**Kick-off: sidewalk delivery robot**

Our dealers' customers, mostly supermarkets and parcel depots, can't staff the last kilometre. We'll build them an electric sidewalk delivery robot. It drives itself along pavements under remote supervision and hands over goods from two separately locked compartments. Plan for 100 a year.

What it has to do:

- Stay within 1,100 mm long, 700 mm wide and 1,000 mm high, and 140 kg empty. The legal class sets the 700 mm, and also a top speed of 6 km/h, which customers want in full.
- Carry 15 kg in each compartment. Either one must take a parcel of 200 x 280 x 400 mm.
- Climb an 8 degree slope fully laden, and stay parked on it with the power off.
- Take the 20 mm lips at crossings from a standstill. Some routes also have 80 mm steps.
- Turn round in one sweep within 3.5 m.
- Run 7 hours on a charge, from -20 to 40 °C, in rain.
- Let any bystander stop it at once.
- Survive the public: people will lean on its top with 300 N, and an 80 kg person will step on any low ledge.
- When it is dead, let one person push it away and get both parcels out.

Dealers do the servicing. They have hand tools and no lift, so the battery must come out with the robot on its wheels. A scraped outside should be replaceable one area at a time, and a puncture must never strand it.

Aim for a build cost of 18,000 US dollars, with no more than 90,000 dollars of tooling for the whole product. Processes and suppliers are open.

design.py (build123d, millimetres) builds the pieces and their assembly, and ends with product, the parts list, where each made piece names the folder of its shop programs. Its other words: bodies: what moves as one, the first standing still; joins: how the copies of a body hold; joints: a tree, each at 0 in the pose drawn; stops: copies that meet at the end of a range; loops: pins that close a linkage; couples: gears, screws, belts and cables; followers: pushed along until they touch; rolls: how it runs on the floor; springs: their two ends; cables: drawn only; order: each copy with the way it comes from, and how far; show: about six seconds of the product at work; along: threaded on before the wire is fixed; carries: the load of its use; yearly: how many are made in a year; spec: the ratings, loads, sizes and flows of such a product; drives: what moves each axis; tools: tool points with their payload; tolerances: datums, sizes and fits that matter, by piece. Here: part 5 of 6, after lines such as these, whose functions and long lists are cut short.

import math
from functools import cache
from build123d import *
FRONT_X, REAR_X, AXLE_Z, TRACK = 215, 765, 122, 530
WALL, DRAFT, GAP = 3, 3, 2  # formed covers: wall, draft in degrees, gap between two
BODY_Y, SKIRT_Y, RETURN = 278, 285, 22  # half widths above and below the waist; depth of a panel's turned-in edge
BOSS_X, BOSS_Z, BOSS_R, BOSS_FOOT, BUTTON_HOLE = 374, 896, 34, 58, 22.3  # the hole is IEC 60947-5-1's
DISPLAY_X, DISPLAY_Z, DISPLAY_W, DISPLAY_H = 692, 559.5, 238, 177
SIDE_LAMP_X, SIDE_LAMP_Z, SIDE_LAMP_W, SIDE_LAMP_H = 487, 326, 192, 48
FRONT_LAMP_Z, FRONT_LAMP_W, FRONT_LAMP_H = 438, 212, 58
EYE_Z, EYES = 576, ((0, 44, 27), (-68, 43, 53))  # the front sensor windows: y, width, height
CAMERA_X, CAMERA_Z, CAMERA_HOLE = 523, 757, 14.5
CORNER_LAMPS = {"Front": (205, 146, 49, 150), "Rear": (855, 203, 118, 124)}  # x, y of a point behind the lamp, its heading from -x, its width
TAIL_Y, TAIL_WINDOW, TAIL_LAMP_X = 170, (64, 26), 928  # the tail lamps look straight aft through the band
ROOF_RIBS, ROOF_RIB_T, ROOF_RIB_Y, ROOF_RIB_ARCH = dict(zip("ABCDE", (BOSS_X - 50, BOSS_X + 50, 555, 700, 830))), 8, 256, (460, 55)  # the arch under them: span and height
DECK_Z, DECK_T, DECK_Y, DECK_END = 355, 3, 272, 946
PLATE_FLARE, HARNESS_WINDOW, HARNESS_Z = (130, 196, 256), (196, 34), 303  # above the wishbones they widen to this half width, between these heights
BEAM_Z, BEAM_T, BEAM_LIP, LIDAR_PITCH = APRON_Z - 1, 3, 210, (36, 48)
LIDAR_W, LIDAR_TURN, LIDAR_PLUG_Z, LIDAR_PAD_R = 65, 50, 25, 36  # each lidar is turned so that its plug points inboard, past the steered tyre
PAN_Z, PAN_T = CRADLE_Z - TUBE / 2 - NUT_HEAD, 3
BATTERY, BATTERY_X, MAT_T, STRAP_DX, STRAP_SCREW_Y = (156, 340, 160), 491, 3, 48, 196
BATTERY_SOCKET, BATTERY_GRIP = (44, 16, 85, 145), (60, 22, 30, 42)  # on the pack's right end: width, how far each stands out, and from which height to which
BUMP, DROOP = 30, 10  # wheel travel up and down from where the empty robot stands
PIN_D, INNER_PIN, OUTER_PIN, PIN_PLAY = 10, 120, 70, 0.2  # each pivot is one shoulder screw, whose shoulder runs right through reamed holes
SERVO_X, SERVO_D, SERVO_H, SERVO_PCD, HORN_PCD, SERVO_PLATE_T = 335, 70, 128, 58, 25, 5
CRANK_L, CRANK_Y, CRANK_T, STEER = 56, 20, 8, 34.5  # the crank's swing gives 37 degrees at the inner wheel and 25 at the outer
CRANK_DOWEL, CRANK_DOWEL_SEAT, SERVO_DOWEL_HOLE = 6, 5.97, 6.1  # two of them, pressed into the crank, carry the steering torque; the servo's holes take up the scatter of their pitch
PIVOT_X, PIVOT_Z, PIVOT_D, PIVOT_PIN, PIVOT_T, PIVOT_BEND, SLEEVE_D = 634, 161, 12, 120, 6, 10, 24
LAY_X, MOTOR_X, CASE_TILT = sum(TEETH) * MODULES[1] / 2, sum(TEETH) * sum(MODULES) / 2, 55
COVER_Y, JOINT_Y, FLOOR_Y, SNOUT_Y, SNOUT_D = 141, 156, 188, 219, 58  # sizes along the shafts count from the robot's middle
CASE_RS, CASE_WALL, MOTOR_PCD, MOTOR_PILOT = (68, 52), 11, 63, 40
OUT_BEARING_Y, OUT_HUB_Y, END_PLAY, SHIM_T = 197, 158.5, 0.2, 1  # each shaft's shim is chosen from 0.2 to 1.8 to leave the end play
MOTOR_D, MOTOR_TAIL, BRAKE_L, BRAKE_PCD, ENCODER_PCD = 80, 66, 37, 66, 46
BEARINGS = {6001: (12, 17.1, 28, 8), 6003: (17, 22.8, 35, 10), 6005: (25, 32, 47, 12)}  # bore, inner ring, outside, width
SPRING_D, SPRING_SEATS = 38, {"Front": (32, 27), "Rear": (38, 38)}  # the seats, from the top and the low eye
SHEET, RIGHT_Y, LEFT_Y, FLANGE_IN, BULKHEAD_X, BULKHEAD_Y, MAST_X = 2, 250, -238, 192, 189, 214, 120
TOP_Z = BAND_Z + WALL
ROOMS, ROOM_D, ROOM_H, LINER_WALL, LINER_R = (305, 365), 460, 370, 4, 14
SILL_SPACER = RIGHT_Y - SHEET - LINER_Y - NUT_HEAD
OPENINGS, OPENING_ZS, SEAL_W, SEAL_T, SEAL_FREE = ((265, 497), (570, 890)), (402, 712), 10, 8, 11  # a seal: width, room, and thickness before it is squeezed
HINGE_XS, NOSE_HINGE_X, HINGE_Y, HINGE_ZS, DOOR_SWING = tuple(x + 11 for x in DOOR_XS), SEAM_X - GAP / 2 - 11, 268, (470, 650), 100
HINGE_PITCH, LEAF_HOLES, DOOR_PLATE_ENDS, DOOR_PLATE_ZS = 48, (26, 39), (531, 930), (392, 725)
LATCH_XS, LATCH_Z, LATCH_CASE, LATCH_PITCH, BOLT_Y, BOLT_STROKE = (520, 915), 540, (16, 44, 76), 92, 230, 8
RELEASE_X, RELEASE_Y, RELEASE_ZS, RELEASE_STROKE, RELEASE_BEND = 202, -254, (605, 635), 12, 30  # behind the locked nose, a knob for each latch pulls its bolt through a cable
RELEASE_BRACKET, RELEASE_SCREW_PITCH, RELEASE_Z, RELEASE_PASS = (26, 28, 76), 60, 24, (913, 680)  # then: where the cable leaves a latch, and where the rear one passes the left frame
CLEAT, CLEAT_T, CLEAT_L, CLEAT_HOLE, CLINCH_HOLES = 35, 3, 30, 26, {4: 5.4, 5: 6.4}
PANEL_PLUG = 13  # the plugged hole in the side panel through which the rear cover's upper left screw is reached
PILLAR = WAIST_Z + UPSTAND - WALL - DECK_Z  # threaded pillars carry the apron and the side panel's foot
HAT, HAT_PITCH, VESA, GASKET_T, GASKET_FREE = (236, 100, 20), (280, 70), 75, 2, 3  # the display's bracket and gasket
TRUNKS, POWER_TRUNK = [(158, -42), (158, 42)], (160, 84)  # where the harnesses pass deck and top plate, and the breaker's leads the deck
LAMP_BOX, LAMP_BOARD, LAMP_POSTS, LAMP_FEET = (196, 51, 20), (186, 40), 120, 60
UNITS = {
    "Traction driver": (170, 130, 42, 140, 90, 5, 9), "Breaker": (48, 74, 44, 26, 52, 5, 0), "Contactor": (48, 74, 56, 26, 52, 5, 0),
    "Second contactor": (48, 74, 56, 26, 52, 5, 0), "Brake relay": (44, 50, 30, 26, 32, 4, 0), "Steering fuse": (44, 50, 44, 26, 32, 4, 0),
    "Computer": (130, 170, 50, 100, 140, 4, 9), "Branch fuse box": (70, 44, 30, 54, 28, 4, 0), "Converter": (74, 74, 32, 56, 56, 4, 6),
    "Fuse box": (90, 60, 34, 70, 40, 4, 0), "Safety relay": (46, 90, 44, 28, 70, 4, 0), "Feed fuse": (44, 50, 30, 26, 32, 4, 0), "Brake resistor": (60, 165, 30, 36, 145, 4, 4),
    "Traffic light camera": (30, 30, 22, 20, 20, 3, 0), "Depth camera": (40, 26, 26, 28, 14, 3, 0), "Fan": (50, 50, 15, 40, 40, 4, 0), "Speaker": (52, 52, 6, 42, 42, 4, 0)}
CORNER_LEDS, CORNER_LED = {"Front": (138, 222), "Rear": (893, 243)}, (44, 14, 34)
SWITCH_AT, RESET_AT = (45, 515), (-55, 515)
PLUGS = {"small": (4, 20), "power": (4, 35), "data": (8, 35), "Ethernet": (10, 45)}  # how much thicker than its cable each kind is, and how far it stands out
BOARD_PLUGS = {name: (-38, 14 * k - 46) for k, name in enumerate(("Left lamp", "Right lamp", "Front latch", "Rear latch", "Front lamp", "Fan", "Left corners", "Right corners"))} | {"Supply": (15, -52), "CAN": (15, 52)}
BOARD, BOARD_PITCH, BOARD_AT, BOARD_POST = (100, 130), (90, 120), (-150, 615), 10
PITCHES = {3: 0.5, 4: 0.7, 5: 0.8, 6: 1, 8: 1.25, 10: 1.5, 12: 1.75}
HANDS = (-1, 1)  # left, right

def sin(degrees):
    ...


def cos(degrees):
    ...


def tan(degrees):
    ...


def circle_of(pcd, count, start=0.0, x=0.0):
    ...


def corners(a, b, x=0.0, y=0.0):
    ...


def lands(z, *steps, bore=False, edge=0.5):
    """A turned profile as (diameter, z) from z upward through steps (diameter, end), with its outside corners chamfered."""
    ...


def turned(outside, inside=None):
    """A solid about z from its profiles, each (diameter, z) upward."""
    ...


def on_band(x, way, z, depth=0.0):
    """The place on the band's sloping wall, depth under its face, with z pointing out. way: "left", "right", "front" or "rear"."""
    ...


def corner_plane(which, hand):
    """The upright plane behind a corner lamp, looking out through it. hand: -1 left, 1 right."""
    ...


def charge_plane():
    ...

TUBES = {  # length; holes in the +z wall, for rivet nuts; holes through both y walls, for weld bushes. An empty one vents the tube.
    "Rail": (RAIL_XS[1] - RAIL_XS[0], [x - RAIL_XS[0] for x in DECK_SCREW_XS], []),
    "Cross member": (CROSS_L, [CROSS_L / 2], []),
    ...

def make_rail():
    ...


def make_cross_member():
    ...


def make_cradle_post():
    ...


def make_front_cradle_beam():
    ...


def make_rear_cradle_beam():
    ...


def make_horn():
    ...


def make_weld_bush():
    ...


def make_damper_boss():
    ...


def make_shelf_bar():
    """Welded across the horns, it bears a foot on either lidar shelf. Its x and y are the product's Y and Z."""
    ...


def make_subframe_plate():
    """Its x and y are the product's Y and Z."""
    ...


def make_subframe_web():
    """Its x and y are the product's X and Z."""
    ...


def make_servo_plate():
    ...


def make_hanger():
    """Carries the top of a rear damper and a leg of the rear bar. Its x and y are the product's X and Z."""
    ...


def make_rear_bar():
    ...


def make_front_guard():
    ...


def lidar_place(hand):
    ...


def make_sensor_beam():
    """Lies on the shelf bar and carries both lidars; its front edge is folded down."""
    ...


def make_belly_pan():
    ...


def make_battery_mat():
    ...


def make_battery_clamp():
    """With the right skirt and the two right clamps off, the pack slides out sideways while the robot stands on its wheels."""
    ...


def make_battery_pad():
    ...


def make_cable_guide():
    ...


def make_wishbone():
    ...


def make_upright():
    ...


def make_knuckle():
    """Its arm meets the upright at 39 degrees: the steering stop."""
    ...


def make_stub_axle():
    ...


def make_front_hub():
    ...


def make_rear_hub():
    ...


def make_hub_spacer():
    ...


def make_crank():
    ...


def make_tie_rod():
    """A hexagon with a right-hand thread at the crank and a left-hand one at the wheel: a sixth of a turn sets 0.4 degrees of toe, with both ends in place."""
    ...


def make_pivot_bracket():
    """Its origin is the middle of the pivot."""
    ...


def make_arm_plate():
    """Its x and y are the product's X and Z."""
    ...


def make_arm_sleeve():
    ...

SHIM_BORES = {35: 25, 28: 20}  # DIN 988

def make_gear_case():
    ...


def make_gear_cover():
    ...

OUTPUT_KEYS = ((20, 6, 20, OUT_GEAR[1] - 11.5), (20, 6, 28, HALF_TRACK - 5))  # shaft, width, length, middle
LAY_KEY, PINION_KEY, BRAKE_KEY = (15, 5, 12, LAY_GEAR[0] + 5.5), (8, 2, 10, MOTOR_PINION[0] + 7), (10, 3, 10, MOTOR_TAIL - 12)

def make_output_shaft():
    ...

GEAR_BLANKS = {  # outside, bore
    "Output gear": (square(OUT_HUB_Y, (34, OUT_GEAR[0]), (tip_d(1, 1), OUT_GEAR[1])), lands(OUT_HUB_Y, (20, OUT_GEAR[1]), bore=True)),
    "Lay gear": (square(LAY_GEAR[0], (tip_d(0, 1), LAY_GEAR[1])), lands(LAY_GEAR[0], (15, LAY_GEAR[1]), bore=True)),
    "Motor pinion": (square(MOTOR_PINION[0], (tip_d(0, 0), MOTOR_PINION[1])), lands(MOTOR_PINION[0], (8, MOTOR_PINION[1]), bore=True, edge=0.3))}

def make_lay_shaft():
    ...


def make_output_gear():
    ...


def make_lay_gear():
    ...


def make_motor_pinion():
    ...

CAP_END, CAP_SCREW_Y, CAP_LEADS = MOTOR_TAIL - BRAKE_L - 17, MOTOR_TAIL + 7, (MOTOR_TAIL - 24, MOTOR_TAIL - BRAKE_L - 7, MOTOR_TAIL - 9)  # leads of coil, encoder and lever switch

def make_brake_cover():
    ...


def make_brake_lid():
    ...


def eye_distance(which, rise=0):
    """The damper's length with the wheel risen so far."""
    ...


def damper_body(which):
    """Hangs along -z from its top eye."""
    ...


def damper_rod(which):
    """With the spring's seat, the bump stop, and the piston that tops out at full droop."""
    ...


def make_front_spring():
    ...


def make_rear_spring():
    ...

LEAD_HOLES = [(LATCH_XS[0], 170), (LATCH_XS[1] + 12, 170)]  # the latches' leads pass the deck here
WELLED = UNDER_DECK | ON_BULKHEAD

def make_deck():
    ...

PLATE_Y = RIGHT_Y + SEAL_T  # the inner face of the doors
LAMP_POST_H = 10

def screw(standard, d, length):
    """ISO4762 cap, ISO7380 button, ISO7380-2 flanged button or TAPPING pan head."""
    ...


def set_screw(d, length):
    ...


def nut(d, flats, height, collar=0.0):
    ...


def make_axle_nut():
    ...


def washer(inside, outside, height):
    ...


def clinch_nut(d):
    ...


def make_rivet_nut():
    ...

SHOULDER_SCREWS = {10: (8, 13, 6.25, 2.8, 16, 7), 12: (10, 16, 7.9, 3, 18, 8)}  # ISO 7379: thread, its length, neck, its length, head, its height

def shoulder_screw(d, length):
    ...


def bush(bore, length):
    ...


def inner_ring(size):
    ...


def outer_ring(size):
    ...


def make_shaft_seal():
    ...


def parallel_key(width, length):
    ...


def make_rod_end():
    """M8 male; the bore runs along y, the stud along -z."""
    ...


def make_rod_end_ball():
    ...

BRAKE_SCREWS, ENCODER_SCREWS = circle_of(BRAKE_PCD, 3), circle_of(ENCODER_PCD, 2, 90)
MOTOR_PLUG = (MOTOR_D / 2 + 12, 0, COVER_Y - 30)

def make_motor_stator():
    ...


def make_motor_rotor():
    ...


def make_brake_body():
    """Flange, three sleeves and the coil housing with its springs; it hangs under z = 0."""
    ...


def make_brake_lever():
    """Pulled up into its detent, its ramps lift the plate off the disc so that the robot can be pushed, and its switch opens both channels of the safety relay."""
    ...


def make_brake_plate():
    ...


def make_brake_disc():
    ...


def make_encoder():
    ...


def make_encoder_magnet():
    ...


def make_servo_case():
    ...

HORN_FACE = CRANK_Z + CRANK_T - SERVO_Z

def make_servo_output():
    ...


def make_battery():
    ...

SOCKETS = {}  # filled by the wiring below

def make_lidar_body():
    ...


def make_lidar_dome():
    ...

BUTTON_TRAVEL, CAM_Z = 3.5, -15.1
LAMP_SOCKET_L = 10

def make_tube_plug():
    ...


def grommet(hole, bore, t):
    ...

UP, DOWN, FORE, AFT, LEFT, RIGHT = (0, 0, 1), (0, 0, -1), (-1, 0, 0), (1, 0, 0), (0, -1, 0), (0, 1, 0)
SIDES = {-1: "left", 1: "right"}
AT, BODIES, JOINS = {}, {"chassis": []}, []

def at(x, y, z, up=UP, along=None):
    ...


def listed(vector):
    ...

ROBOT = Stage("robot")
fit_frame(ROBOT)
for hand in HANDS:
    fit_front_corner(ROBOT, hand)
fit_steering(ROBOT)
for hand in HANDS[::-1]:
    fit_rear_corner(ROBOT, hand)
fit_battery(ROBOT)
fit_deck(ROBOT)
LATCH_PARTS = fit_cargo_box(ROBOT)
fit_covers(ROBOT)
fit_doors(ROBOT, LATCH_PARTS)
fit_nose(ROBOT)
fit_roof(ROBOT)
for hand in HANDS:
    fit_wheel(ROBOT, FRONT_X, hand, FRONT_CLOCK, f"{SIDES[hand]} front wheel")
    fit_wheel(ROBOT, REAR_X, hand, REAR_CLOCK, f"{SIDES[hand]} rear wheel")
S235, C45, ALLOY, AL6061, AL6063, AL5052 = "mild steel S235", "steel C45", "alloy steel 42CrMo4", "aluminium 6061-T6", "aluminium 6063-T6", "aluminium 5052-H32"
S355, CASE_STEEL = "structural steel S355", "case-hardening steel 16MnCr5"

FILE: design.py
MADE = {  # material, finish: pieces
    (S235, "black paint"): [*TUBES, "Subframe web", "Hanger", "Rear bar", "Front guard", "Belly pan", "Arm sleeve", "Weld bush", "Damper boss"],
    (S355, "black paint"): ["Arm plate", "Subframe plate", "Servo plate", "Shelf bar"],
    (S355, "zinc steel"): ["Hinge post", "Pivot bracket"],
    (S235, "light grey paint"): ["Sensor beam"],
    (S235, "zinc steel"): ["Battery clamp", "Crank"],
    (C45, "black paint"): ["Upright", "Knuckle"],
    (C45, "zinc steel"): ["Front hub", "Rear hub", "Tie rod"],
    (C45, "steel"): ["Hub spacer"],
    (ALLOY, "steel"): ["Stub axle"],
    (ALLOY, "nickel"): ["Output shaft"],
    (CASE_STEEL, "steel"): ["Lay shaft", *GEAR_BLANKS],
    ("spring steel", "dark grey paint"): ["Front spring", "Rear spring"],
    ("stainless steel 304", "stainless steel"): ["Striker", "Keeper", "Lock plate"],
    (AL6061, "#38383a paint"): ["Wishbone", "Gear case", "Gear cover"],
    (AL6061, "#c4c4c4 paint"): ["Outer rim", "Inner rim", "Hub cap"],
    (AL6063, "aluminium"): ["Cleat", "Door rib"],
    (AL5052, "black paint"): ["Deck"],
    (AL5052, "aluminium"): ["Left frame", "Door frame", "Bulkhead", "Mast", "Top plate", "Front door plate", "Rear door plate", "Display bracket", "Release bracket"],
    ("ASA", "white plastic"): ["Roof", "Nose cover", "Apron", "Side panel", "Front door skin", "Rear door skin", "Left skirt", "Right skirt", "Rear cover", "Nose block", "Lamp housing"],
    ("ASA", "black plastic"): ["Band", "Brake cover", "Brake lid", "Arch liner"],
    ("PA12", "black plastic"): ["Roof cleat"],
    ("HDPE", "light grey plastic"): ["Front liner", "Rear liner"],
    ("ABS", "black plastic"): ["Liner strip", "Cable guide", "Nose rib", *(f"Roof rib {letter}" for letter in ROOF_RIBS)],
    ("acrylic", "#cfd0d6 plastic"): ["Side lens", "Front lens"],
    ("acrylic", "#0c0c0e plastic"): ["Band window"],
    ("acrylic", "clear"): ["Sensor window", "Tail lens"],
    ("acrylic", "#26262a plastic"): [f"{end} {hand} lens" for end in CORNER_LAMPS for hand in SIDES.values()],
    ("rubber EPDM", "black rubber"): ["Battery mat"],
    ("foam", "black foam"): ["Display gasket", "Battery pad", "Liner pad"],
    ("FR4", "green"): ["Body board"],
    ("FR4", "white"): ["Lamp board"]}


def thread(d, start, end, male=False, pitch=None):
    return {"male": male, "d": d, "pitch": pitch or PITCHES[d], "from": listed(start), "to": listed(end)}


def axial(d, z0, z1, points=((0, 0),), **words):
    return [thread(d, (x, y, z0), (x, y, z1), **words) for x, y in points]


def sold(name, material, finish, grams, threads=None, **words):
    return {"bought": name, "material": material, "finish": finish, "grams": grams} | ({"threads": threads} if threads else {}) | words


def boxed(name, text, grams, finish="black plastic"):
    height, d = UNITS[name][2], UNITS[name][5]
    return sold(text, "aluminium" if UNITS[name][6] else "ABS", finish, grams, None if name in WELLED else axial(d, 0, min(10, height), corners(*UNITS[name][3:5])))


def shoulder(d, length, grams):
    size, reach, _, relief = SHOULDER_SCREWS[d][:4]
    return sold(f"shoulder screw {d} x {length}, M{size}, ISO 7379, stainless A4-70", "stainless steel 316", "stainless steel", grams, axial(size, -relief, -reach, male=True))


MOTOR = "brushless motor 24 V 250 W, 0.75 N m at 3250 rpm, with Hall sensors and keyed socket"
BRAKE, ENCODER = "spring-applied holding brake 2 N m, 24 V 10 W, bore 10, with flange, and latching hand release lever with a safety switch, 2 NC", "magnetic encoder kit 5 V, 1024 lines, bore 6"
SERVO = "steering servo 24 V (18 to 32) 80 W, planetary gearbox 100:1, 25 N m, overload clutch 55 N m, absolute encoder on the output, CAN"
ROD_END, LIDAR = "lined rod end ISO 12240-4, M8 male, bore 8, 10 kN", "3D lidar 360 x 59 degrees, 9 to 27 V 6.5 W, Ethernet"
HINGE = f"concealed torque hinge 0.7 N m, with stop at {DOOR_SWING} degrees, stainless"
LATCH = "locker latch with geared actuator 12 V 1 A, 40 N, sprung bolt, ejector 12 to 18 N, door switch and lever for a release cable"
RELEASE = f"pull cable with knob and panel bush M8, stroke {RELEASE_STROKE}, stainless wire in a lined conduit of 4"
BUTTON, LOCK = "low-profile emergency stop button 22 mm, twist release, 2 NC, IP65", "miniature cam lock 12 x 13 with two flats and detents, cam 29, 2 keys"
GROMMETS = {"Deck grommet": (30, 24, DECK_T), "Top grommet": (30, 24, SHEET), "Lead grommet": (20, 12, DECK_T), "Frame grommet": (20, 12, SHEET), "Brake grommet": (10, 3.6, 3)}
BOUGHT = {
    "Rivet nut": sold("blind rivet nut M6, flat head, sheet 0.5-3, steel", "steel", "zinc steel", 4.3, axial(6, -7.5, -14)),
    **{name: shoulder(PIN_D, length, round(14 + 0.62 * length)) for name in AT if name.startswith("Shoulder screw") for length in [int(name.split("x")[1])]},
    "Kingpin": shoulder(12, 60, 76), "Pivot screw": shoulder(PIVOT_D, PIVOT_PIN, 129),
    "Pivot washer": sold("hardened washer 10.2 x 20 x 2, 300 HV, zinc flake", "steel", "zinc steel", 3.6),
    **{f"Bush {d}": sold(f"flanged plain bush {d} x {d + 2} x 15, flange {d + 8}, plastic", "filled pa6 with solid lubricant", "dark grey plastic", 1) for d in (10, 12)},
    **{f"{which} damper {part}": sold(f"oil damper for a coil spring, {eye_distance(which, -DROOP):.0f} long, stroke {eye_distance(which, -DROOP) - eye_distance(which, BUMP):.0f}, eyes 10, with bump stop", "steel", finish, grams, threads)
       for which, (seat, _) in SPRING_SEATS.items() for part, finish, grams, threads in (("body", "black paint", 170, axial(28, 6 - seat, -6 - seat, male=True, pitch=1.5)), ("rod", "black paint", 110, None))},
    "Preload ring": sold("spring preload ring M28 x 1.5, 40 x 4", "steel", "black paint", 20, axial(28, 0, 4, pitch=1.5)),
    **{f"{part} ring {size}": {"bought": f"BEARING {size}"} for size in BEARINGS for part in ("Inner", "Outer")},
    **{f"Key {w}x{length}": sold(f"parallel key DIN6885 A {w} x {w} x {length}, steel C45", C45, "steel", round(w * w * length * 0.0074, 1))
       for _, w, length, _ in (*OUTPUT_KEYS, LAY_KEY, PINION_KEY, BRAKE_KEY)},
    **{f"Lock nut M{d}": {"bought": f"ISO10511 M{d}"} for d in (3, 8, 10)}, **{f"Washer M{d}": {"bought": f"ISO7089 M{d}"} for d in (8, 10)},
    **{f"Shim {d}": sold(f"shim ring DIN988 {bore} x {d} x {SHIM_T}", "steel", "steel", round((d * d - bore * bore) * 0.0062, 1)) for d, bore in SHIM_BORES.items()},
    **{f"Clinch nut M{d}": {"bought": f"CLINCH M{d}"} for d in CLINCH_HOLES},
    "Jam nut": {"bought": "ISO4035 M8"}, "Set screw": {"bought": "ISO4026 M5x16"}, "Dowel": {"bought": "ISO2338 4x16"}, "Crank dowel": {"bought": f"ISO2338 {CRANK_DOWEL}x{2 * CRANK_T}"}, "Standoff": {"bought": "STANDOFF M3x10"},
    "Insert": {"bought": "INSERT M4x6"}, "Tapping screw": {"bought": "TAPPING 2.9x9.5"},
    "Axle nut": sold("all-metal flange lock nut M12, flange 24", "steel", "zinc steel", 22, axial(12, 0, 13)),
    "Wheel washer": sold("heavy washer DIN7349 8.4 x 21 x 4", "steel", "blackened steel", 9),
    "Ball spacer": sold("rod end spacer 8.2 x 11 x 2", "stainless steel", "stainless steel", 0.7),
    "Damper spacer": sold("steel spacer sleeve 10.2 x 14 x 48", "steel", "zinc steel", 27),
    "Pillar": sold(f"hexagon spacer M5 x {PILLAR}, male and female, 8 across", "aluminium", "aluminium", 5, axial(5, 0, -6, male=True) + axial(5, PILLAR, PILLAR - 11)),
    "Sill spacer": sold(f"aluminium round spacer M6 x {SILL_SPACER:g}, plain, outside 14", "aluminium", "aluminium", 2),
    "Liner nut": sold("closed blind rivet nut M6 for plastics, flat head, sheet 3-5", "steel", "zinc steel", 5, axial(6, -LINER_WALL, -13)),
    "Lamp socket": sold("panel socket M8, 3 poles, with tails, IP67", "brass", "nickel", 4, axial(8, 2, -6, male=True, pitch=0.5)),
    "Lamp nut": sold("ring nut M8 x 0.5", "brass", "nickel", 1, axial(8, 0, 2, pitch=0.5)),
    "Support washer 15": sold("support washer DIN988 S 15 x 21 x 1.5", "spring steel", "steel", 2), "Support washer 20": sold("support washer DIN988 S 20 x 28 x 2", "spring steel", "steel", 4.7),
    "Tube plug": sold("tube end plug or cap, plug for tube 30 x 30 x 1-2.5", "polyethylene", "black plastic", 4.9),
    **{f"{which} seal": sold(f"hollow EPDM foam seal 10 x 11, self-adhesive, 0.04 N/mm, joined to a frame {x1 - x0} x {OPENING_ZS[1] - OPENING_ZS[0]}", "foam", "black foam", 35) for which, (x0, x1) in zip(("Front", "Rear"), OPENINGS)},
    "Shaft seal": sold("rotary shaft seal 25 x 40 x 7, type AS, nbr", "rubber", "black rubber", 11.8),
    "Rod end": sold(ROD_END, "zinc steel", "zinc steel", 21.7, axial(8, -42, -17, male=True)), "Rod end ball": sold(ROD_END, "bearing steel", "chrome", 10.3),
    "Left-hand rod end": sold(ROD_END + ", left-hand thread", "zinc steel", "zinc steel", 21.7, [t | {"left": True} for t in axial(8, -42, -17, male=True)]),
    "Left-hand rod end ball": sold(ROD_END + ", left-hand thread", "bearing steel", "chrome", 10.3),
    "Left-hand jam nut": sold("thin hexagon nut M8, left-hand thread, 13 across", "steel", "zinc steel", 3, [t | {"left": True} for t in axial(8, 0, 4)]),
    "Tyre": sold("foam-filled tyre 245 x 80 for a 4 inch split rim 56 wide, 100 kg", "rubber", "black rubber", 1900),
    "Motor stator": sold(MOTOR, "steel", "black paint", 1450, axial(5, COVER_Y, COVER_Y - 10, circle_of(MOTOR_PCD, 4, 45)) + axial(4, MOTOR_TAIL, MOTOR_TAIL + 10, BRAKE_SCREWS)
                         + [thread(4, (0, h * MOTOR_D / 2, CAP_SCREW_Y), (0, h * (MOTOR_D / 2 - 7), CAP_SCREW_Y)) for h in HANDS]),
    "Motor rotor": sold(MOTOR, "steel", "steel", 600),
    "Brake body": sold(BRAKE, S235, "zinc steel", 600, axial(3, -BRAKE_L, 6 - BRAKE_L, ENCODER_SCREWS)), "Brake lever": sold(BRAKE, S235, "red paint", 75),
    "Brake plate": sold(BRAKE, S235, "steel", 126), "Brake disc": sold(BRAKE, "steel", "black linings", 53),
    "Encoder": sold(ENCODER, "PA6", "black plastic", 25), "Encoder magnet": sold(ENCODER, "steel", "steel", 9),
    "Servo case": sold(SERVO, "aluminium", "black paint", 1900, axial(5, 0, 10, circle_of(SERVO_PCD, 4, 45))),
    "Servo output": sold(SERVO, "steel", "steel", 230, axial(5, HORN_FACE, HORN_FACE + 10, circle_of(HORN_PCD, 4, 45))),
    "Battery": sold("lithium-ion battery 25.2 V 50 Ah, 120 A, with protection board, thermistors, fused charge port, handle and keyed plug, IP65", "ABS", "black plastic", 12000),
    "Traction driver": boxed("Traction driver", "two-channel brushless motor driver 24 V (18 to 36), 2 x 40 A, with two-channel safe torque off, charger inhibit input, pre-charge, brake chopper, encoder inputs and CAN, IP65", 1100, "black paint"),
    "Breaker": boxed("Breaker", "DC circuit breaker 100 A, 48 V, with off lever and covered terminals, IP67", 170),
    "Feed fuse": boxed("Feed fuse", "sealed blade fuse holder with a fuse of 10 A", 60),
    "Steering fuse": boxed("Steering fuse", "electronic fuse 9 to 32 V, 10 A, self-resetting, with through negative, IP67", 90),
    "Branch fuse box": boxed("Branch fuse box", "electronic fuse box 9 to 32 V, 4 ways of 2, 2, 3 and 5 A, self-resetting, with negative bus, IP67", 110),
    "Brake resistor": boxed("Brake resistor", "aluminium-clad brake resistor 2.7 ohm 200 W, with thermal switch, IP65", 560, "aluminium"),
    **{name: boxed(name, "DC contactor 100 A, coil 12 to 36 V 4 W, with mirror contact and covered terminals, IP67", 380) for name in ("Contactor", "Second contactor")},
    "Brake relay": boxed("Brake relay", "safe brake relay 18 to 32 V, two force-guided relays in series, two outputs 24 V 1 A, IP67", 110, "yellow plastic"),
    "Computer": boxed("Computer", "rugged fanless computer 9 to 36 V 60 W, with GPU, Ethernet, USB, HDMI, CAN and digital inputs, IP65", 1900, "black paint"),
    "Router": sold("4G router 12 V 6 W, with built-in aerials, Ethernet ports that pass 12 V on, and adhesive base", "ABS", "black plastic", 260),
    "Converter": boxed("Converter", "DC converter 18 to 36 V in, 12 V 10 A out, potted, IP67", 320, "aluminium"),
    "Fuse box": boxed("Fuse box", "electronic fuse box 9 to 32 V, 6 ways, self-resetting, with negative bus, IP67", 170),
    "Safety relay": boxed("Safety relay", "two-channel safety relay 18 to 32 V 2 W, sockets for three two-channel switches in series, four safety outputs, feedback loop, monitored reset input and signal contact, IP65", 210, "yellow plastic"),
    "Traffic light camera": boxed("Traffic light camera", "HDR camera, USB 5 V 1.5 W", 60), "Depth camera": boxed("Depth camera", "depth camera, USB 5 V 2 W", 60),
    "Fan": boxed("Fan", "fan 50 x 15, 12 V 1.5 W, with splash filter, IP55", 30), "Speaker": boxed("Speaker", "waterproof speaker 50 mm with built-in amplifier, USB 5 V 3 W", 70),
    "Camera hub": sold("USB hub, 7 ports, 12 V 15 W, with adhesive base", "ABS", "black plastic", 160),
    "Inertial unit": sold("inertial unit, USB 5 V 0.5 W, with adhesive base", "aluminium", "black paint", 40),
    "Satellite aerial": sold("GNSS receiver with aerial, USB 5 V 1 W, with adhesive base", "ABS", "black plastic", 170),
    "Corner lamp": sold("LED indicator lamp 12 V 1.5 W, amber, with through lead and adhesive base", "PC", "orange plastic", 22),
    "Tail lamp": sold("LED rear lamp 12 V, amber indicator 1.5 W and red tail light 1 W, with adhesive base", "PC", "red plastic", 22),

    "Reflector": sold("red rear reflector 70 x 30, class IA, self-adhesive", "acrylic", "red plastic", 9),
    "Reset button": sold("flush push button 22 mm, 1 NO, 32 V 1 A, IP65", "PA6", "blue plastic", 25, axial(22, 0, -12, male=True, pitch=1)),
    "Release bush": sold(RELEASE, "stainless steel", "stainless steel", 7, axial(8, 0, -10, male=True, pitch=0.75)), "Release knob": sold(RELEASE, "stainless steel", "red plastic", 6),
    "Release nut": sold("ring nut M8 x 0.75", "stainless steel", "stainless steel", 1.5, axial(8, 0, 3, pitch=0.75)),
    "Camera": sold("fisheye camera M14 x 1, USB 5 V 1 W, IP67", "aluminium", "#18181a paint", 16, axial(14, 0, -26, male=True, pitch=1)),
    "Camera nut": sold("ring nut M14 x 1", "brass", "black paint", 3, axial(14, 0, 3, pitch=1)),
    "Lidar body": sold(LIDAR, "aluminium", "#2c2e32 paint", 235, axial(3, 0, 8, corners(*LIDAR_PITCH))), "Lidar dome": sold(LIDAR, "PC", "#123c5a plastic", 30),
    "Display": sold("12 inch open-frame display 12 V 12 W, HDMI, VESA 75", "glass", "#38383a plastic", 1350, axial(4, 0, 10, corners(VESA, VESA))),
    "Main switch": sold("rotary main switch 22 mm, 32 V 10 A, IP65", "PA6", "red plastic", 45, axial(22, 0, -12, male=True, pitch=1)),
    "Charge socket": sold("charge socket 22 mm, 3 poles, 15 A, with sprung cap and drive inhibit pin, IP67", "PA6", "black plastic", 45, axial(22, 0, -12, male=True, pitch=1)),
    "Panel nut M22": sold("ring nut M22 x 1", "PA6", "black plastic", 2, axial(22, 0, 4, pitch=1)),
    "Stop button body": sold(BUTTON, "PA6", "#d8d8d8 plastic", 45, axial(22, 0, -14, male=True, pitch=1)), "Stop button head": sold(BUTTON, "PA6", "#8c1420 plastic", 8),
    "Lock barrel": sold(LOCK, "zinc", "chrome", 8, axial(12, 0, -13, male=True, pitch=1)), "Lock plug": sold(LOCK, "brass", "chrome", 5, axial(3, CAM_Z + 0.2, CAM_Z + 8)),
    "Lock cam": sold("lock cam 29 x 10 x 2, square 4.8", "steel", "zinc steel", 5), "Lock nut": sold("ring nut M12 x 1", "steel", "zinc steel", 3, axial(12, 0, 3, pitch=1)),
    "Hinge base": sold(HINGE, "stainless steel", "stainless steel", 45),
    "Hinge leaf": sold(HINGE, "stainless steel", "stainless steel", 60, [thread(4, (x, PLATE_Y + SHEET - HINGE_Y, 0), (x, PLATE_Y + SHEET - HINGE_Y + 4, 0)) for x in LEAF_HOLES]),
    "Latch case": sold(LATCH, "steel", "zinc steel", 170), "Latch bolt": sold(LATCH, "steel", "steel", 10), "Latch ejector": sold(LATCH, "steel", "steel", 8),
    **{name: sold(f"cable grommet {hole} x {bore}, groove {t}", "rubber", "black rubber", round(hole * hole / 300, 1), flexible=True) for name, (hole, bore, t) in GROMMETS.items()},
    "Panel plug": sold(f"blind grommet for a hole of {PANEL_PLUG}, groove {WALL}", "rubber", "black rubber", 1.6, flexible=True),
    "Nose foot seal": sold("hollow EPDM foam seal 10 x 11, self-adhesive, 0.04 N/mm, 0.7 m", "foam", "light grey foam", 22),
    "Nose head seal": sold("hollow EPDM foam seal 10 x 10, self-adhesive, 0.04 N/mm, 0.7 m", "foam", "black foam", 20),
    "Waist seal": sold("EPDM foam sealing strip 10 x 6.5, self-adhesive, 0.7 m", "foam", "light grey foam", 6),
    "Panel gasket": sold("EPDM foam sealing tape 3 x 3, self-adhesive, 1 m", "foam", "black foam", 2),
    "Roof gasket": sold("EPDM foam sealing tape 3 x 3, self-adhesive, 3 m", "foam", "black foam", 5)}
# Every machine screw is locked: with thread lock in metal, with a nylon patch where it passes a plastic piece.
HEADS = {"Cap screw": "ISO4762", "Button screw": "ISO7380", "Flange screw": "ISO7380-2", "Window screw": "ISO7380", "Wheel bolt": "ISO7380", "Bracket screw": "ISO7380"}  # the last three are steel 10.9
SCREWS = {name: (standard, *map(int, name[len(head) + 2:].split("x"))) for name in AT for head, standard in HEADS.items() if name.startswith(head)}
for name, (standard, d, length) in SCREWS.items():
    BOUGHT[name] = {"bought": f"{standard} M{d}x{length}", "finish": "blackened steel" if name.startswith(("Window", "Wheel", "Bracket")) else "stainless steel"}
    if standard == "ISO7380-2":
        BOUGHT[name] = sold(f"flanged button head screw M{d} x {length}, A2", "stainless steel", "stainless steel", 1.4 + length / 8, axial(d, 0, -length, male=True))


# ======================================================================================================== Wiring
CABLES = []
RED, BLACK, GREY = "red rubber", "black rubber", "grey rubber"


def cable(d, colour, ends, *points, start=(), kind="small", bend=None):
    """A cable along straight runs with round corners. ends: the boxed units whose sockets it plugs into, or None. start: where it leaves a moving body."""
    points = [Vector(p) for p in points]
    for name, k, next_k in zip(ends, (0, -1), (1, -2)):
        if name:
            out = (points[next_k] - points[k]).normalized()
            SOCKETS.setdefault(name, []).append((AT[name][0].inverse() * at(*points[k], out), d, kind))
            points[k] += out * PLUGS[kind][1]
    ways = [(b - a).normalized() for a, b in zip(points, points[1:])]
    run = [(points[0], ways[0])]
    for corner, before, after in zip(points[1:], ways, ways[1:]):
        reach = (bend or 3.4 * d) * tan(before.get_angle(after) / 2)
        run += [(corner - before * reach, before), (corner + after * reach, after)]
    CABLES.append({"d": d, "finish": colour, "through": [*start, *(["chassis", listed(p), listed(way)] for p, way in [*run, (points[-1], ways[-1])])]})


def lane(hand, k):
    """Place k in a trunk's grommet; 8 is its middle."""
    return TRUNKS[0][0] + 8 * cos(45 * k) * (k < 8), hand * TRUNKS[1][1] + 8 * sin(45 * k) * (k < 8)


def down_trunk(hand, k, top=385):
    """From the nose bay through the deck, and rearward through the subframe."""
    x, y = lane(hand, k)
    z = HARNESS_Z + x - TRUNKS[0][0]
    return [(x, y, top), (x, y, z), (275, y, z)]


def up_trunk(hand, k, z):
    return [(*lane(hand, k), 722), (*lane(hand, k), z)]


def from_board(name, x=160):
    (u, v), face = BOARD_PLUGS[name], BULKHEAD_X + SHEET - BOARD_POST - 1.6
    return [(face, BOARD_AT[0] - u, BOARD_AT[1] + v), (x, BOARD_AT[0] - u, BOARD_AT[1] + v)]


def down_from_board(name, k):
    x = lane(-1, k)[0] - 4
    return [*from_board(name, x), (x, -80 - 2 * k, 535), (x, -80 - 2 * k, 430), *down_trunk(-1, k)]


def to_battery(k, lead_y):
    """The last run of lead k: across the pack, and down into its plug."""
    x, y = BATTERY_X + (-16, -5, 4, 14)[k], BATTERY[1] / 2 + BATTERY_SOCKET[1] - 5
    return [(x, lead_y, HARNESS_Z), (x, y, HARNESS_Z), (x, y, PAN_Z + MAT_T + BATTERY_SOCKET[3])]


def from_branch(y):
    return [(159, y, 505), (127, y, 505)]


def wire_power():
    heavy, (x, y) = dict(kind="power"), POWER_TRUNK
    cable(8, RED, (None, "Breaker"), *to_battery(0, y + 5)[::-1], (x - 4, y + 5, HARNESS_Z), (x - 4, y + 5, 466), (x - 4, 156, 466), **heavy)
    cable(8, RED, ("Breaker", "Contactor"), (x + 4, 156, 492), (x + 4, y - 5, 492), (x + 4, y - 5, HARNESS_Z), (275, y - 5, HARNESS_Z), (400, y - 5, 312), (500, y - 5, 312),
          (562, 137, 310), (625, 137, 310), (668, 170, 310), (788, 170, 310), **heavy)
    cable(8, RED, ("Contactor", "Second contactor"), (788, 125, 303), (724, 125, 303), (724, -125, 303), (788, -125, 303), **heavy)
    cable(8, RED, ("Second contactor", "Traction driver"), (788, -170, 340), (724, -170, 340), (724, -65, 340), **heavy)
    cable(8, BLACK, (None, "Traction driver"), *to_battery(3, 0)[::-1], (545, 0, HARNESS_Z), (575, 0, 316), (650, 0, 316), **heavy)
    cable(4, RED, ("Breaker", "Feed fuse"), (181, 156, 450), (181, 120, 450), (181, 120, 420), (181, 160, 420))
    cable(4, RED, ("Feed fuse", None), (181, 160, 398), (181, 45, 398), (181, 45, 509), (154, 45, 509))
    cable(4, RED, (None, "Fuse box"), (154, 45, 521), (169, 45, 521), (169, 45, 606), (169, -3, 606))
    cable(4, BLACK, ("Fuse box", None), (174, -68, 590), (174, -68, 440), *down_trunk(-1, 0), (400, -42, HARNESS_Z), *to_battery(2, -42))
    port = [charge_plane().offset(-depth).origin for depth in (34, 70)]
    cable(8, BLACK, (None, None), *port, (148, 0, HARNESS_Z), *to_battery(1, 0))
    cable(3, GREY, (None, "Traction driver"), *(p + (0, -7, 0) for p in port), (148, -10, HARNESS_Z), (275, -10, HARNESS_Z), (380, -22, 316), (650, -22, 316))
    cable(4, BLACK, ("Fuse box", "Computer"), (183, -20, 650), (183, -20, 685), (183, 75, 685))
    cable(4, BLACK, ("Fuse box", "Converter"), (183, -82, 590), (183, -82, 450), (183, -128, 450))
    cable(3, BLACK, ("Fuse box", "Safety relay"), (183, -58, 590), (183, -58, 535), (183, -23, 535))
    cable(5, BLACK, ("Converter", "Branch fuse box"), (172, -128, 415), (172, -90, 415), (172, -90, 500), (172, -130, 500))
    cable(4, BLACK, ("Branch fuse box", None), (159, -165, 505), (124, -165, 505), *from_board("Supply", 124)[::-1])
    cable(3, BLACK, ("Branch fuse box", None), *from_branch(-177), (127, -200, 535), (165, -248, 535), (560, -265, 535), (DISPLAY_X - DISPLAY_W / 2 - 9, -265, 535))
    cable(3, BLACK, ("Branch fuse box", "Camera hub"), *from_branch(-153), (128, -104, 570), (128, -84, 690), *up_trunk(-1, 0, 762), (205, -20, 758), (255, -20, 758))
    cable(3, BLACK, ("Branch fuse box", "Router"), *from_branch(-141), (133, -98, 560), (133, -76, 690), *up_trunk(-1, 2, 790), (215, 100, 790), (340, 138, 760), (425, 138, 760))


def wire_stop():
    cable(4, GREY, ("Safety relay", None), (150, 12, 555), (150, 12, 680), *up_trunk(-1, 8, 795), (BOSS_X, 0, 795), (BOSS_X, 0, BOSS_Z - 42))
    cable(3, GREY, ("Safety relay", "Computer"), (180, 12, 555), (180, 12, 587), (180, 75, 587))
    cable(3, GREY, (None, "Safety relay"), (154, *RESET_AT), (166, *RESET_AT), (166, RESET_AT[0], 485), (166, -23, 485))
    runs = {"Contactor": (1, 3, 153, 14, [(380, 68, 314), (610, 68, 314), (650, 79, 316), (740, 79, 316), (780, 79, 304), (812, 79, 304), (812, 111, 304)]),
            "Second contactor": (-1, 7, 167, -14, [(380, -79, 316), (812, -79, 316), (812, -111, 316)]),
            "Brake relay": (1, 0, 181, 14, [(380, 126, 318), (612, 126, 318), (628, 148, 334), (660, 148, 334)]),
            "Traction driver": (1, 7, 167, 0, [(400, 36, 316), (650, 36, 316)])}
    for name, (hand, k, x, y, run) in runs.items():
        cable(3, GREY, ("Safety relay", name), (x, y, 465), (x, y, 425), *down_trunk(hand, k), *run)
    for hand, k, x in ((-1, 6, 153), (1, 1, 167)):  # the switches of the brake levers
        y = hand * CAP_LEADS[2]
        cable(3.5, GREY, (None, "Safety relay"), (625, y, 303), (585, y, 303), (545, y, 314), (380, y, 314), *down_trunk(hand, k)[::-1], (x, 14 * hand, 425), (x, 14 * hand, 465), start=out_of_cover(hand, 2, 38))
    cable(3, GREY, ("Traction driver", "Brake relay"), (760, 65, 343), (760, 174, 343), (704, 174, 343))


def leaves(hand, r, y):
    """A point on a trailing arm, r from its motor's axis toward the leads."""
    out = Vector(-cos(CASE_TILT), 0, sin(CASE_TILT))
    return [f"{SIDES[hand]} trailing arm", listed(Vector(REAR_X, hand * y, AXLE_Z) + out * (MOTOR_X + r)), listed(out)]


def out_of_cover(hand, k, r):
    return [leaves(hand, r, CAP_LEADS[k]), leaves(hand, 48, CAP_LEADS[k])]


def wire_drives():
    socket = -SERVO_D / 2 - 6
    cable(6, RED, ("Traction driver", "Steering fuse"), (748, -65, 325), (748, -150, 325), (704, -150, 325))
    cable(6, BLACK, (None, "Steering fuse"), (SERVO_X - 4, socket, 280), (SERVO_X - 4, -110, 280), (375, -132, 303), (560, -136, 314), (610, -136, 314), (630, -141, 314), (660, -141, 314))
    cable(4, GREY, (None, "Traction driver"), (SERVO_X + 5, socket, 280), (SERVO_X + 5, -68, 280), (372, -68, 298), (520, -68, 298), (580, -40, 316), (650, -40, 316))
    cable(4, RED, ("Brake resistor", "Traction driver"), (312, -82.5, 337), (312, -120, 337), (362, -120, 312), (420, -120, 310), (470, 18, 310), (520, 18, 316), (650, 18, 316))
    cable(4, GREY, ("Computer", "Traction driver"), (150, 82, 520), (150, 82, 485), (146, 66, 430), *down_trunk(1, 2), (400, 48, 316), (650, 48, 316))
    for hand in HANDS:
        cable(8, BLACK, (None, "Traction driver"), *[(x, hand * y, z) for x, y, z in ((652, 116, 306), (652, 116, 332), (711, 131, 332), (711, 65, 332))],
              start=[leaves(hand, MOTOR_PLUG[0], MOTOR_PLUG[2])], kind="power", bend=24)
        x, y = 741 - 3 * hand, 155 + 6 * hand
        cable(3.5, GREY, (None, "Brake relay"), (685, hand * CAP_LEADS[0], 294), (x, hand * CAP_LEADS[0], 294), (x, y, 294), (x, y, 330), (704, y, 330), start=out_of_cover(hand, 0, 38))
        cable(3.5, GREY, (None, "Traction driver"), *[(x, hand * CAP_LEADS[1], z) for x, z in ((700, 289), (854, 289), (854, 325), (820, 325))], start=out_of_cover(hand, 1, 18))


def wire_sensors():
    ethernet, data = dict(kind="Ethernet"), dict(kind="data")
    for hand, k, z, y in ((-1, 3, 784, 84), (1, 2, 776, 120)):
        outlet = [(lidar_place(hand) * Pos(LIDAR_W / 2 + PLUGS["Ethernet"][1] + reach, 0, LIDAR_PLUG_Z)).position for reach in (0, 10)]
        cable(5, GREY, (None, "Router"), *outlet, (104, hand * 150, 275), (*lane(hand, 4), 290), (*lane(hand, 4), 385), (132, hand * 24, 420), (132, hand * 24, 690),
              *up_trunk(hand, k, z), (240, y, z), (320, y, z), (360, y, 760), (425, y, 760), **ethernet)
    cable(5, GREY, ("Computer", "Router"), (162, 75, 630), (162, 10, 630), (162, 10, 685), *up_trunk(1, 7, 770), (240, 102, 776), (320, 102, 776), (360, 102, 760), (425, 102, 760), **ethernet)
    cable(5, GREY, ("Computer", "Camera hub"), (151, 75, 650), (151, 21, 650), (151, 21, 690), *up_trunk(1, 4, 765), (205, 20, 758), (255, 20, 758), **data)
    cable(3.5, GREY, (None, "Computer"), (MAST_X, EYES[0][0], EYE_Z), (139, EYES[0][0], EYE_Z), (150, 28, EYE_Z), (150, 75, EYE_Z), **data)
    cable(3.5, GREY, (None, "Computer"), (MAST_X, EYES[1][0], EYE_Z), (140, EYES[1][0], EYE_Z), (140, 10, 594), (150, 30, 594), (150, 75, 594), **data)
    cable(4, BLACK, ("Computer", None), (149, 106, 520), (149, 106, 440), (144, 106, 405), (140, -80, 400), (150, -135, 405), (150, -135, 381), **data)
    cable(3, GREY, ("Computer", None), (150, 75, 675), (150, 45, 675), (143, 20, 675), (143, -60, 675), (143, -120, 667), *from_board("CAN", 143)[::-1])
    cable(5, GREY, ("Computer", None), (174, 75, 672), (174, 0, 672), (174, -90, 712), (160, -205, 712), (160, -247, 712), (240, -266, 705), (500, -266, 585), (DISPLAY_X - DISPLAY_W / 2 - 9, -266, 585), **data)
    for way, run in (("left", [(400, -160, 775), (315, -100, 758), (315, -35, 758)]), ("right", [(400, 180, 775), (315, 170, 752), (315, 100, 752), (315, 35, 752)]),
                     ("front", [(190, 0, 758), (255, 0, 758)]), ("rear", [(700, 50, 775), (560, 50, 775), (420, 22, 758), (345, 22, 758)])):
        cable(3.5, GREY, (None, "Camera hub"), *(on_band(CAMERA_X, way, CAMERA_Z, depth).origin for depth in (26, 46)), *run, **data)
    cable(3, GREY, ("Inertial unit", "Camera hub"), (460, -70, 753), (415, -70, 753), (395, -22, 756), (345, -22, 756), **data)
    cable(3, GREY, ("Satellite aerial", "Camera hub"), (579, 0, 757), (345, 0, 757), **data)


def wire_body():
    floor, back = SKIRT_Y - WALL - WALL - LAMP_BOX[2], RIGHT_Y - LATCH_CASE[1] - PLUGS["small"][1]
    for hand, name, k in ((-1, "Left lamp", 5), (1, "Right lamp", 3)):
        cable(3, BLACK, (None, None), *down_from_board(name, k), (365, hand * 112, 295), (410, hand * 112, 303), (440, hand * 112, 303), (440, hand * 236, 306), (462, hand * 236, SIDE_LAMP_Z),
              (SIDE_LAMP_X, hand * 236, SIDE_LAMP_Z), (SIDE_LAMP_X, hand * (floor - LAMP_SOCKET_L), SIDE_LAMP_Z))
    for (x, y), latch, name, k, run in zip(LEAD_HOLES, LATCH_XS, ("Front latch", "Rear latch"), (1, 2), ([(365, 108, 318), (490, 108, 318)], [(365, 98, 318), (680, 98, 318), (740, 98, 314), (890, 98, 314)])):
        cable(3.5, BLACK, (None, None), *down_from_board(name, k), *run, (x, y, run[-1][2]), (x, y, 400), *[(latch, y, 460)] * (latch != x), (latch, y, LATCH_Z), (latch, back, LATCH_Z))
    for x, (pass_x, z), knob_z in zip(LATCH_XS, ((LATCH_XS[0], RELEASE_ZS[0]), RELEASE_PASS), RELEASE_ZS):  # the door releases cross behind each liner, and run forward inside the side panel
        down = [(420, RELEASE_Y, z), (280, RELEASE_Y, knob_z)] * (z != knob_z)
        cable(4, BLACK, (None, None), (x, back, LATCH_Z + RELEASE_Z), (x, 140, LATCH_Z + RELEASE_Z), (x, -170, z), (x, RELEASE_Y, z), *down, (RELEASE_X + RELEASE_STROKE + 14, RELEASE_Y, knob_z), bend=RELEASE_BEND)
    cable(3, BLACK, (None, None), *from_board("Front lamp", 142), (142, -75, 480), (142, 0, FRONT_LAMP_Z), (MAST_X + LAMP_SOCKET_L, 0, FRONT_LAMP_Z))
    for place in AT["Lamp housing"]:  # the sockets' tails
        cable(3, BLACK, (None, None), *((place * Pos(0, 0, z)).position for z in (4, LAMP_POST_H)))
    cable(3, BLACK, (None, None), *from_board("Fan", 138), (138, -104, 560), (134, -100, 440), (132, -20, 392), (132, 70, 392), (140, 92, 364), (140, 110, 364))
    for hand, k, x in ((-1, 5, 150), (1, 7, 158)):  # three cores a side: supply, indicator and tail light
        front, rear, tail = [*(at(u, hand * v, TOP_Z + 16, corner_plane(which, hand).z_dir, corner_plane(which, hand).x_dir) for which, (u, v) in CORNER_LEDS.items()), at(TAIL_LAMP_X, hand * TAIL_Y, TOP_Z + 16, AFT, RIGHT)]
        lead = lambda lamp, u: [(lamp * Pos(hand * u, 0, -CORNER_LED[1] / 2 - reach)).position for reach in (0, 18)]
        cable(3, BLACK, (None, None), *from_board(f"{SIDES[hand].capitalize()} corners", x), (x, -64, 695), *up_trunk(-1, k, 768), *lead(front, 8)[::-1])
        cable(3, BLACK, (None, None), *lead(front, -8), (300, hand * 190, 752), (800, hand * 190, 752), *lead(rear, 8)[::-1])
        cable(3, BLACK, (None, None), *lead(rear, -8), *lead(tail, 0)[::-1])


wire_power()
wire_stop()
wire_drives()
wire_sensors()
wire_body()


if __name__ == "__main__":
    assembly = Compound(children=[
        *[place * piece for piece in [make_rail()] for place in AT["Rail"]],  # Rail
        *[place * piece for piece in [make_cross_member()] for place in AT["Cross member"]],  # Cross member
        *[place * piece for piece in [make_subframe_plate()] for place in AT["Subframe plate"]],  # Subframe plate
        *[place * piece for piece in [make_cradle_post()] for place in AT["Cradle post"]],  # Cradle post
        *[place * piece for piece in [make_front_cradle_beam()] for place in AT["Front cradle beam"]],  # Front cradle beam
        *[place * piece for piece in [make_rear_cradle_beam()] for place in AT["Rear cradle beam"]],  # Rear cradle beam
        *[place * piece for piece in [make_subframe_web()] for place in AT["Subframe web"]],  # Subframe web
        *[place * piece for piece in [make_horn()] for place in AT["Horn"]],  # Horn
        *[place * piece for piece in [make_servo_plate()] for place in AT["Servo plate"]],  # Servo plate
        *[place * piece for piece in [make_hanger()] for place in AT["Hanger"]],  # Hanger
        *[place * piece for piece in [make_damper_boss()] for place in AT["Damper boss"]],  # Damper boss
        *[place * piece for piece in [make_shelf_bar()] for place in AT["Shelf bar"]],  # Shelf bar
        *[place * piece for piece in [make_weld_bush()] for place in AT["Weld bush"]],  # Weld bush
        *[place * piece for piece in [make_rear_bar()] for place in AT["Rear bar"]],  # Rear bar
        *[place * piece for piece in [make_front_guard()] for place in AT["Front guard"]],  # Front guard
        *[place * piece for piece in [make_rivet_nut()] for place in AT["Rivet nut"]],  # Rivet nut
        *[place * piece for piece in [make_tube_plug()] for place in AT["Tube plug"]],  # Tube plug
        *[place * piece for piece in [make_cable_guide()] for place in AT["Cable guide"]],  # Cable guide
        *[place * piece for piece in [damper_body("Front")] for place in AT["Front damper body"]],  # Front damper body
        *[place * piece for piece in [damper_rod("Front")] for place in AT["Front damper rod"]],  # Front damper rod
        *[place * piece for piece in [make_front_spring()] for place in AT["Front spring"]],  # Front spring
        *[place * piece for piece in [washer(28, SPRING_D + 2, 4)] for place in AT["Preload ring"]],  # Preload ring
        *[place * piece for piece in [shoulder_screw(PIN_D, 40)] for place in AT["Shoulder screw 10x40"]],  # Shoulder screw 10x40
        *[place * piece for piece in [shoulder_screw(PIN_D, 50)] for place in AT["Shoulder screw 10x50"]],  # Shoulder screw 10x50
        *[place * piece for piece in [shoulder_screw(PIN_D, 70)] for place in AT["Shoulder screw 10x70"]],  # Shoulder screw 10x70
        *[place * piece for piece in [shoulder_screw(PIN_D, 80)] for place in AT["Shoulder screw 10x80"]],  # Shoulder screw 10x80
        *[place * piece for piece in [shoulder_screw(PIN_D, 120)] for place in AT["Shoulder screw 10x120"]],  # Shoulder screw 10x120
        *[place * piece for piece in [washer(8.4, 16, 1.6)] for place in AT["Washer M8"]],  # Washer M8
        *[place * piece for piece in [washer(10.5, 20, 2)] for place in AT["Washer M10"]],  # Washer M10
        *[place * piece for piece in [nut(8, 13, 6.8, 2.4)] for place in AT["Lock nut M8"]],  # Lock nut M8
        *[place * piece for piece in [make_wishbone()] for place in AT["Wishbone"]],  # Wishbone
        *[place * piece for piece in [bush(10, 15)] for place in AT["Bush 10"]],  # Bush 10
        *[place * piece for piece in [make_knuckle()] for place in AT["Knuckle"]],  # Knuckle
        *[place * piece for piece in [bush(12, 15)] for place in AT["Bush 12"]],  # Bush 12
        *[place * piece for piece in [make_stub_axle()] for place in AT["Stub axle"]],  # Stub axle
        *[place * piece for piece in [set_screw(5, 16)] for place in AT["Set screw"]],  # Set screw
        *[place * piece for piece in [make_upright()] for place in AT["Upright"]],  # Upright
        *[place * piece for piece in [shoulder_screw(12, 60)] for place in AT["Kingpin"]],  # Kingpin
        *[place * piece for piece in [make_front_hub()] for place in AT["Front hub"]],  # Front hub
        *[place * piece for piece in [inner_ring(6003)] for place in AT["Inner ring 6003"]],  # Inner ring 6003
        *[place * piece for piece in [outer_ring(6003)] for place in AT["Outer ring 6003"]],  # Outer ring 6003
        *[place * piece for piece in [make_hub_spacer()] for place in AT["Hub spacer"]],  # Hub spacer
        *[place * piece for piece in [make_axle_nut()] for place in AT["Axle nut"]],  # Axle nut
        *[place * piece for piece in [make_servo_case()] for place in AT["Servo case"]],  # Servo case
        *[place * piece for piece in [make_servo_output()] for place in AT["Servo output"]],  # Servo output
        *[place * piece for piece in [turned(lands(0, (CRANK_DOWEL, 2 * CRANK_T), edge=0.6))] for place in AT["Crank dowel"]],  # Crank dowel
        *[place * piece for piece in [screw("ISO4762", 5, 12)] for place in AT["Cap screw M5x12"]],  # Cap screw M5x12
        *[place * piece for piece in [make_crank()] for place in AT["Crank"]],  # Crank
        *[place * piece for piece in [screw("ISO4762", 5, 16)] for place in AT["Cap screw M5x16"]],  # Cap screw M5x16
        *[place * piece for piece in [make_tie_rod()] for place in AT["Tie rod"]],  # Tie rod
        *[place * piece for piece in [make_rod_end()] for place in AT["Rod end"]],  # Rod end
        *[place * piece for piece in [make_rod_end_ball()] for place in AT["Rod end ball"]],  # Rod end ball
        *[place * piece for piece in [nut(8, 13, 4)] for place in AT["Jam nut"]],  # Jam nut
        *[place * piece for piece in [make_rod_end()] for place in AT["Left-hand rod end"]],  # Left-hand rod end
        *[place * piece for piece in [make_rod_end_ball()] for place in AT["Left-hand rod end ball"]],  # Left-hand rod end ball
        *[place * piece for piece in [nut(8, 13, 4)] for place in AT["Left-hand jam nut"]],  # Left-hand jam nut
        *[place * piece for piece in [washer(8.2, 11, 2)] for place in AT["Ball spacer"]],  # Ball spacer
        *[place * piece for piece in [screw("ISO4762", 8, 25)] for place in AT["Cap screw M8x25"]],  # Cap screw M8x25
        *[place * piece for piece in [make_pivot_bracket()] for place in AT["Pivot bracket"]],  # Pivot bracket
        *[place * piece for piece in [screw("ISO7380", 8, 20)] for place in AT["Bracket screw M8x20"]],  # Bracket screw M8x20
        *[place * piece for piece in [screw("ISO7380", 6, 20)] for place in AT["Button screw M6x20"]],  # Button screw M6x20
        *[place * piece for piece in [make_arm_plate()] for place in AT["Arm plate"]],  # Arm plate
        *[place * piece for piece in [make_arm_sleeve()] for place in AT["Arm sleeve"]],  # Arm sleeve
        *[place * piece for piece in [make_gear_case()] for place in AT["Gear case"]],  # Gear case
        *[place * piece for piece in [turned(lands(0, (4, 16), edge=0.4))] for place in AT["Dowel"]],  # Dowel
        *[place * piece for piece in [make_output_shaft()] for place in AT["Output shaft"]],  # Output shaft
        *[place * piece for piece in [parallel_key(6, 20)] for place in AT["Key 6x20"]],  # Key 6x20
        *[place * piece for piece in [make_output_gear()] for place in AT["Output gear"]],  # Output gear
        *[place * piece for piece in [washer(20.1, 28, 2)] for place in AT["Support washer 20"]],  # Support washer 20
        *[place * piece for piece in [inner_ring(6005)] for place in AT["Inner ring 6005"]],  # Inner ring 6005
        *[place * piece for piece in [outer_ring(6005)] for place in AT["Outer ring 6005"]],  # Outer ring 6005
        *[place * piece for piece in [make_lay_shaft()] for place in AT["Lay shaft"]],  # Lay shaft
        *[place * piece for piece in [parallel_key(5, 12)] for place in AT["Key 5x12"]],  # Key 5x12
        *[place * piece for piece in [make_lay_gear()] for place in AT["Lay gear"]],  # Lay gear
        *[place * piece for piece in [washer(15.1, 21, 1.5)] for place in AT["Support washer 15"]],  # Support washer 15
        *[place * piece for piece in [inner_ring(6001)] for place in AT["Inner ring 6001"]],  # Inner ring 6001
        *[place * piece for piece in [outer_ring(6001)] for place in AT["Outer ring 6001"]],  # Outer ring 6001
        *[place * piece for piece in [make_motor_stator()] for place in AT["Motor stator"]],  # Motor stator
        *[place * piece for piece in [make_motor_rotor()] for place in AT["Motor rotor"]],  # Motor rotor
        *[place * piece for piece in [parallel_key(2, 10)] for place in AT["Key 2x10"]],  # Key 2x10
        *[place * piece for piece in [make_motor_pinion()] for place in AT["Motor pinion"]],  # Motor pinion
        *[place * piece for piece in [parallel_key(3, 10)] for place in AT["Key 3x10"]],  # Key 3x10
        *[place * piece for piece in [make_brake_body()] for place in AT["Brake body"]],  # Brake body
        *[place * piece for piece in [make_brake_plate()] for place in AT["Brake plate"]],  # Brake plate
        *[place * piece for piece in [make_brake_disc()] for place in AT["Brake disc"]],  # Brake disc
        *[place * piece for piece in [make_brake_lever()] for place in AT["Brake lever"]],  # Brake lever
        *[place * piece for piece in [make_encoder_magnet()] for place in AT["Encoder magnet"]],  # Encoder magnet
        *[place * piece for piece in [make_encoder()] for place in AT["Encoder"]],  # Encoder
        *[place * piece for piece in [screw("ISO4762", 4, 45)] for place in AT["Cap screw M4x45"]],  # Cap screw M4x45
        *[place * piece for piece in [make_gear_cover()] for place in AT["Gear cover"]],  # Gear cover
        *[place * piece for piece in [washer(SHIM_BORES[35], 35 - 0.1, SHIM_T)] for place in AT["Shim 35"]],  # Shim 35
        *[place * piece for piece in [washer(SHIM_BORES[28], 28 - 0.1, SHIM_T)] for place in AT["Shim 28"]],  # Shim 28
        *[place * piece for piece in [screw("ISO4762", 5, 25)] for place in AT["Cap screw M5x25"]],  # Cap screw M5x25
        *[place * piece for piece in [make_shaft_seal()] for place in AT["Shaft seal"]],  # Shaft seal
        *[place * piece for piece in [make_brake_cover()] for place in AT["Brake cover"]],  # Brake cover
        *[place * piece for piece in [make_brake_lid()] for place in AT["Brake lid"]],  # Brake lid
        *[place * piece for piece in [grommet(*GROMMETS["Brake grommet"])] for place in AT["Brake grommet"]],  # Brake grommet
        *[place * piece for piece in [screw("ISO7380", 4, 8)] for place in AT["Button screw M4x8"]],  # Button screw M4x8
        *[place * piece for piece in [screw("ISO4762", 8, 20)] for place in AT["Cap screw M8x20"]],  # Cap screw M8x20
        *[place * piece for piece in [parallel_key(6, 28)] for place in AT["Key 6x28"]],  # Key 6x28
        *[place * piece for piece in [make_rear_hub()] for place in AT["Rear hub"]],  # Rear hub
        *[place * piece for piece in [shoulder_screw(PIVOT_D, PIVOT_PIN)] for place in AT["Pivot screw"]],  # Pivot screw
        *[place * piece for piece in [washer(10.2, 20, 2)] for place in AT["Pivot washer"]],  # Pivot washer
        *[place * piece for piece in [nut(10, 16, 8.4, 3)] for place in AT["Lock nut M10"]],  # Lock nut M10
        *[place * piece for piece in [damper_body("Rear")] for place in AT["Rear damper body"]],  # Rear damper body
        *[place * piece for piece in [damper_rod("Rear")] for place in AT["Rear damper rod"]],  # Rear damper rod
        *[place * piece for piece in [make_rear_spring()] for place in AT["Rear spring"]],  # Rear spring
        *[place * piece for piece in [washer(10.2, 14, 48)] for place in AT["Damper spacer"]],  # Damper spacer
        *[place * piece for piece in [make_belly_pan()] for place in AT["Belly pan"]],  # Belly pan
        *[place * piece for piece in [clinch_nut(5)] for place in AT["Clinch nut M5"]],  # Clinch nut M5
        *[place * piece for piece in [make_battery_mat()] for place in AT["Battery mat"]],  # Battery mat
        *[place * piece for piece in [make_battery()] for place in AT["Battery"]],  # Battery
        *[place * piece for piece in [make_battery_clamp()] for place in AT["Battery clamp"]],  # Battery clamp
        *[place * piece for piece in [make_battery_pad()] for place in AT["Battery pad"]],  # Battery pad
        *[place * piece for piece in [screw("ISO7380", 5, 8)] for place in AT["Button screw M5x8"]],  # Button screw M5x8
        *[place * piece for piece in [make_sensor_beam()] for place in AT["Sensor beam"]],  # Sensor beam
        *[place * piece for piece in [make_lidar_body()] for place in AT["Lidar body"]],  # Lidar body
        *[place * piece for piece in [make_lidar_dome()] for place in AT["Lidar dome"]],  # Lidar dome
        *[place * piece for piece in [screw("ISO7380", 3, 8)] for place in AT["Button screw M3x8"]],  # Button screw M3x8
        *[place * piece for piece in [make_deck()] for place in AT["Deck"]],  # Deck
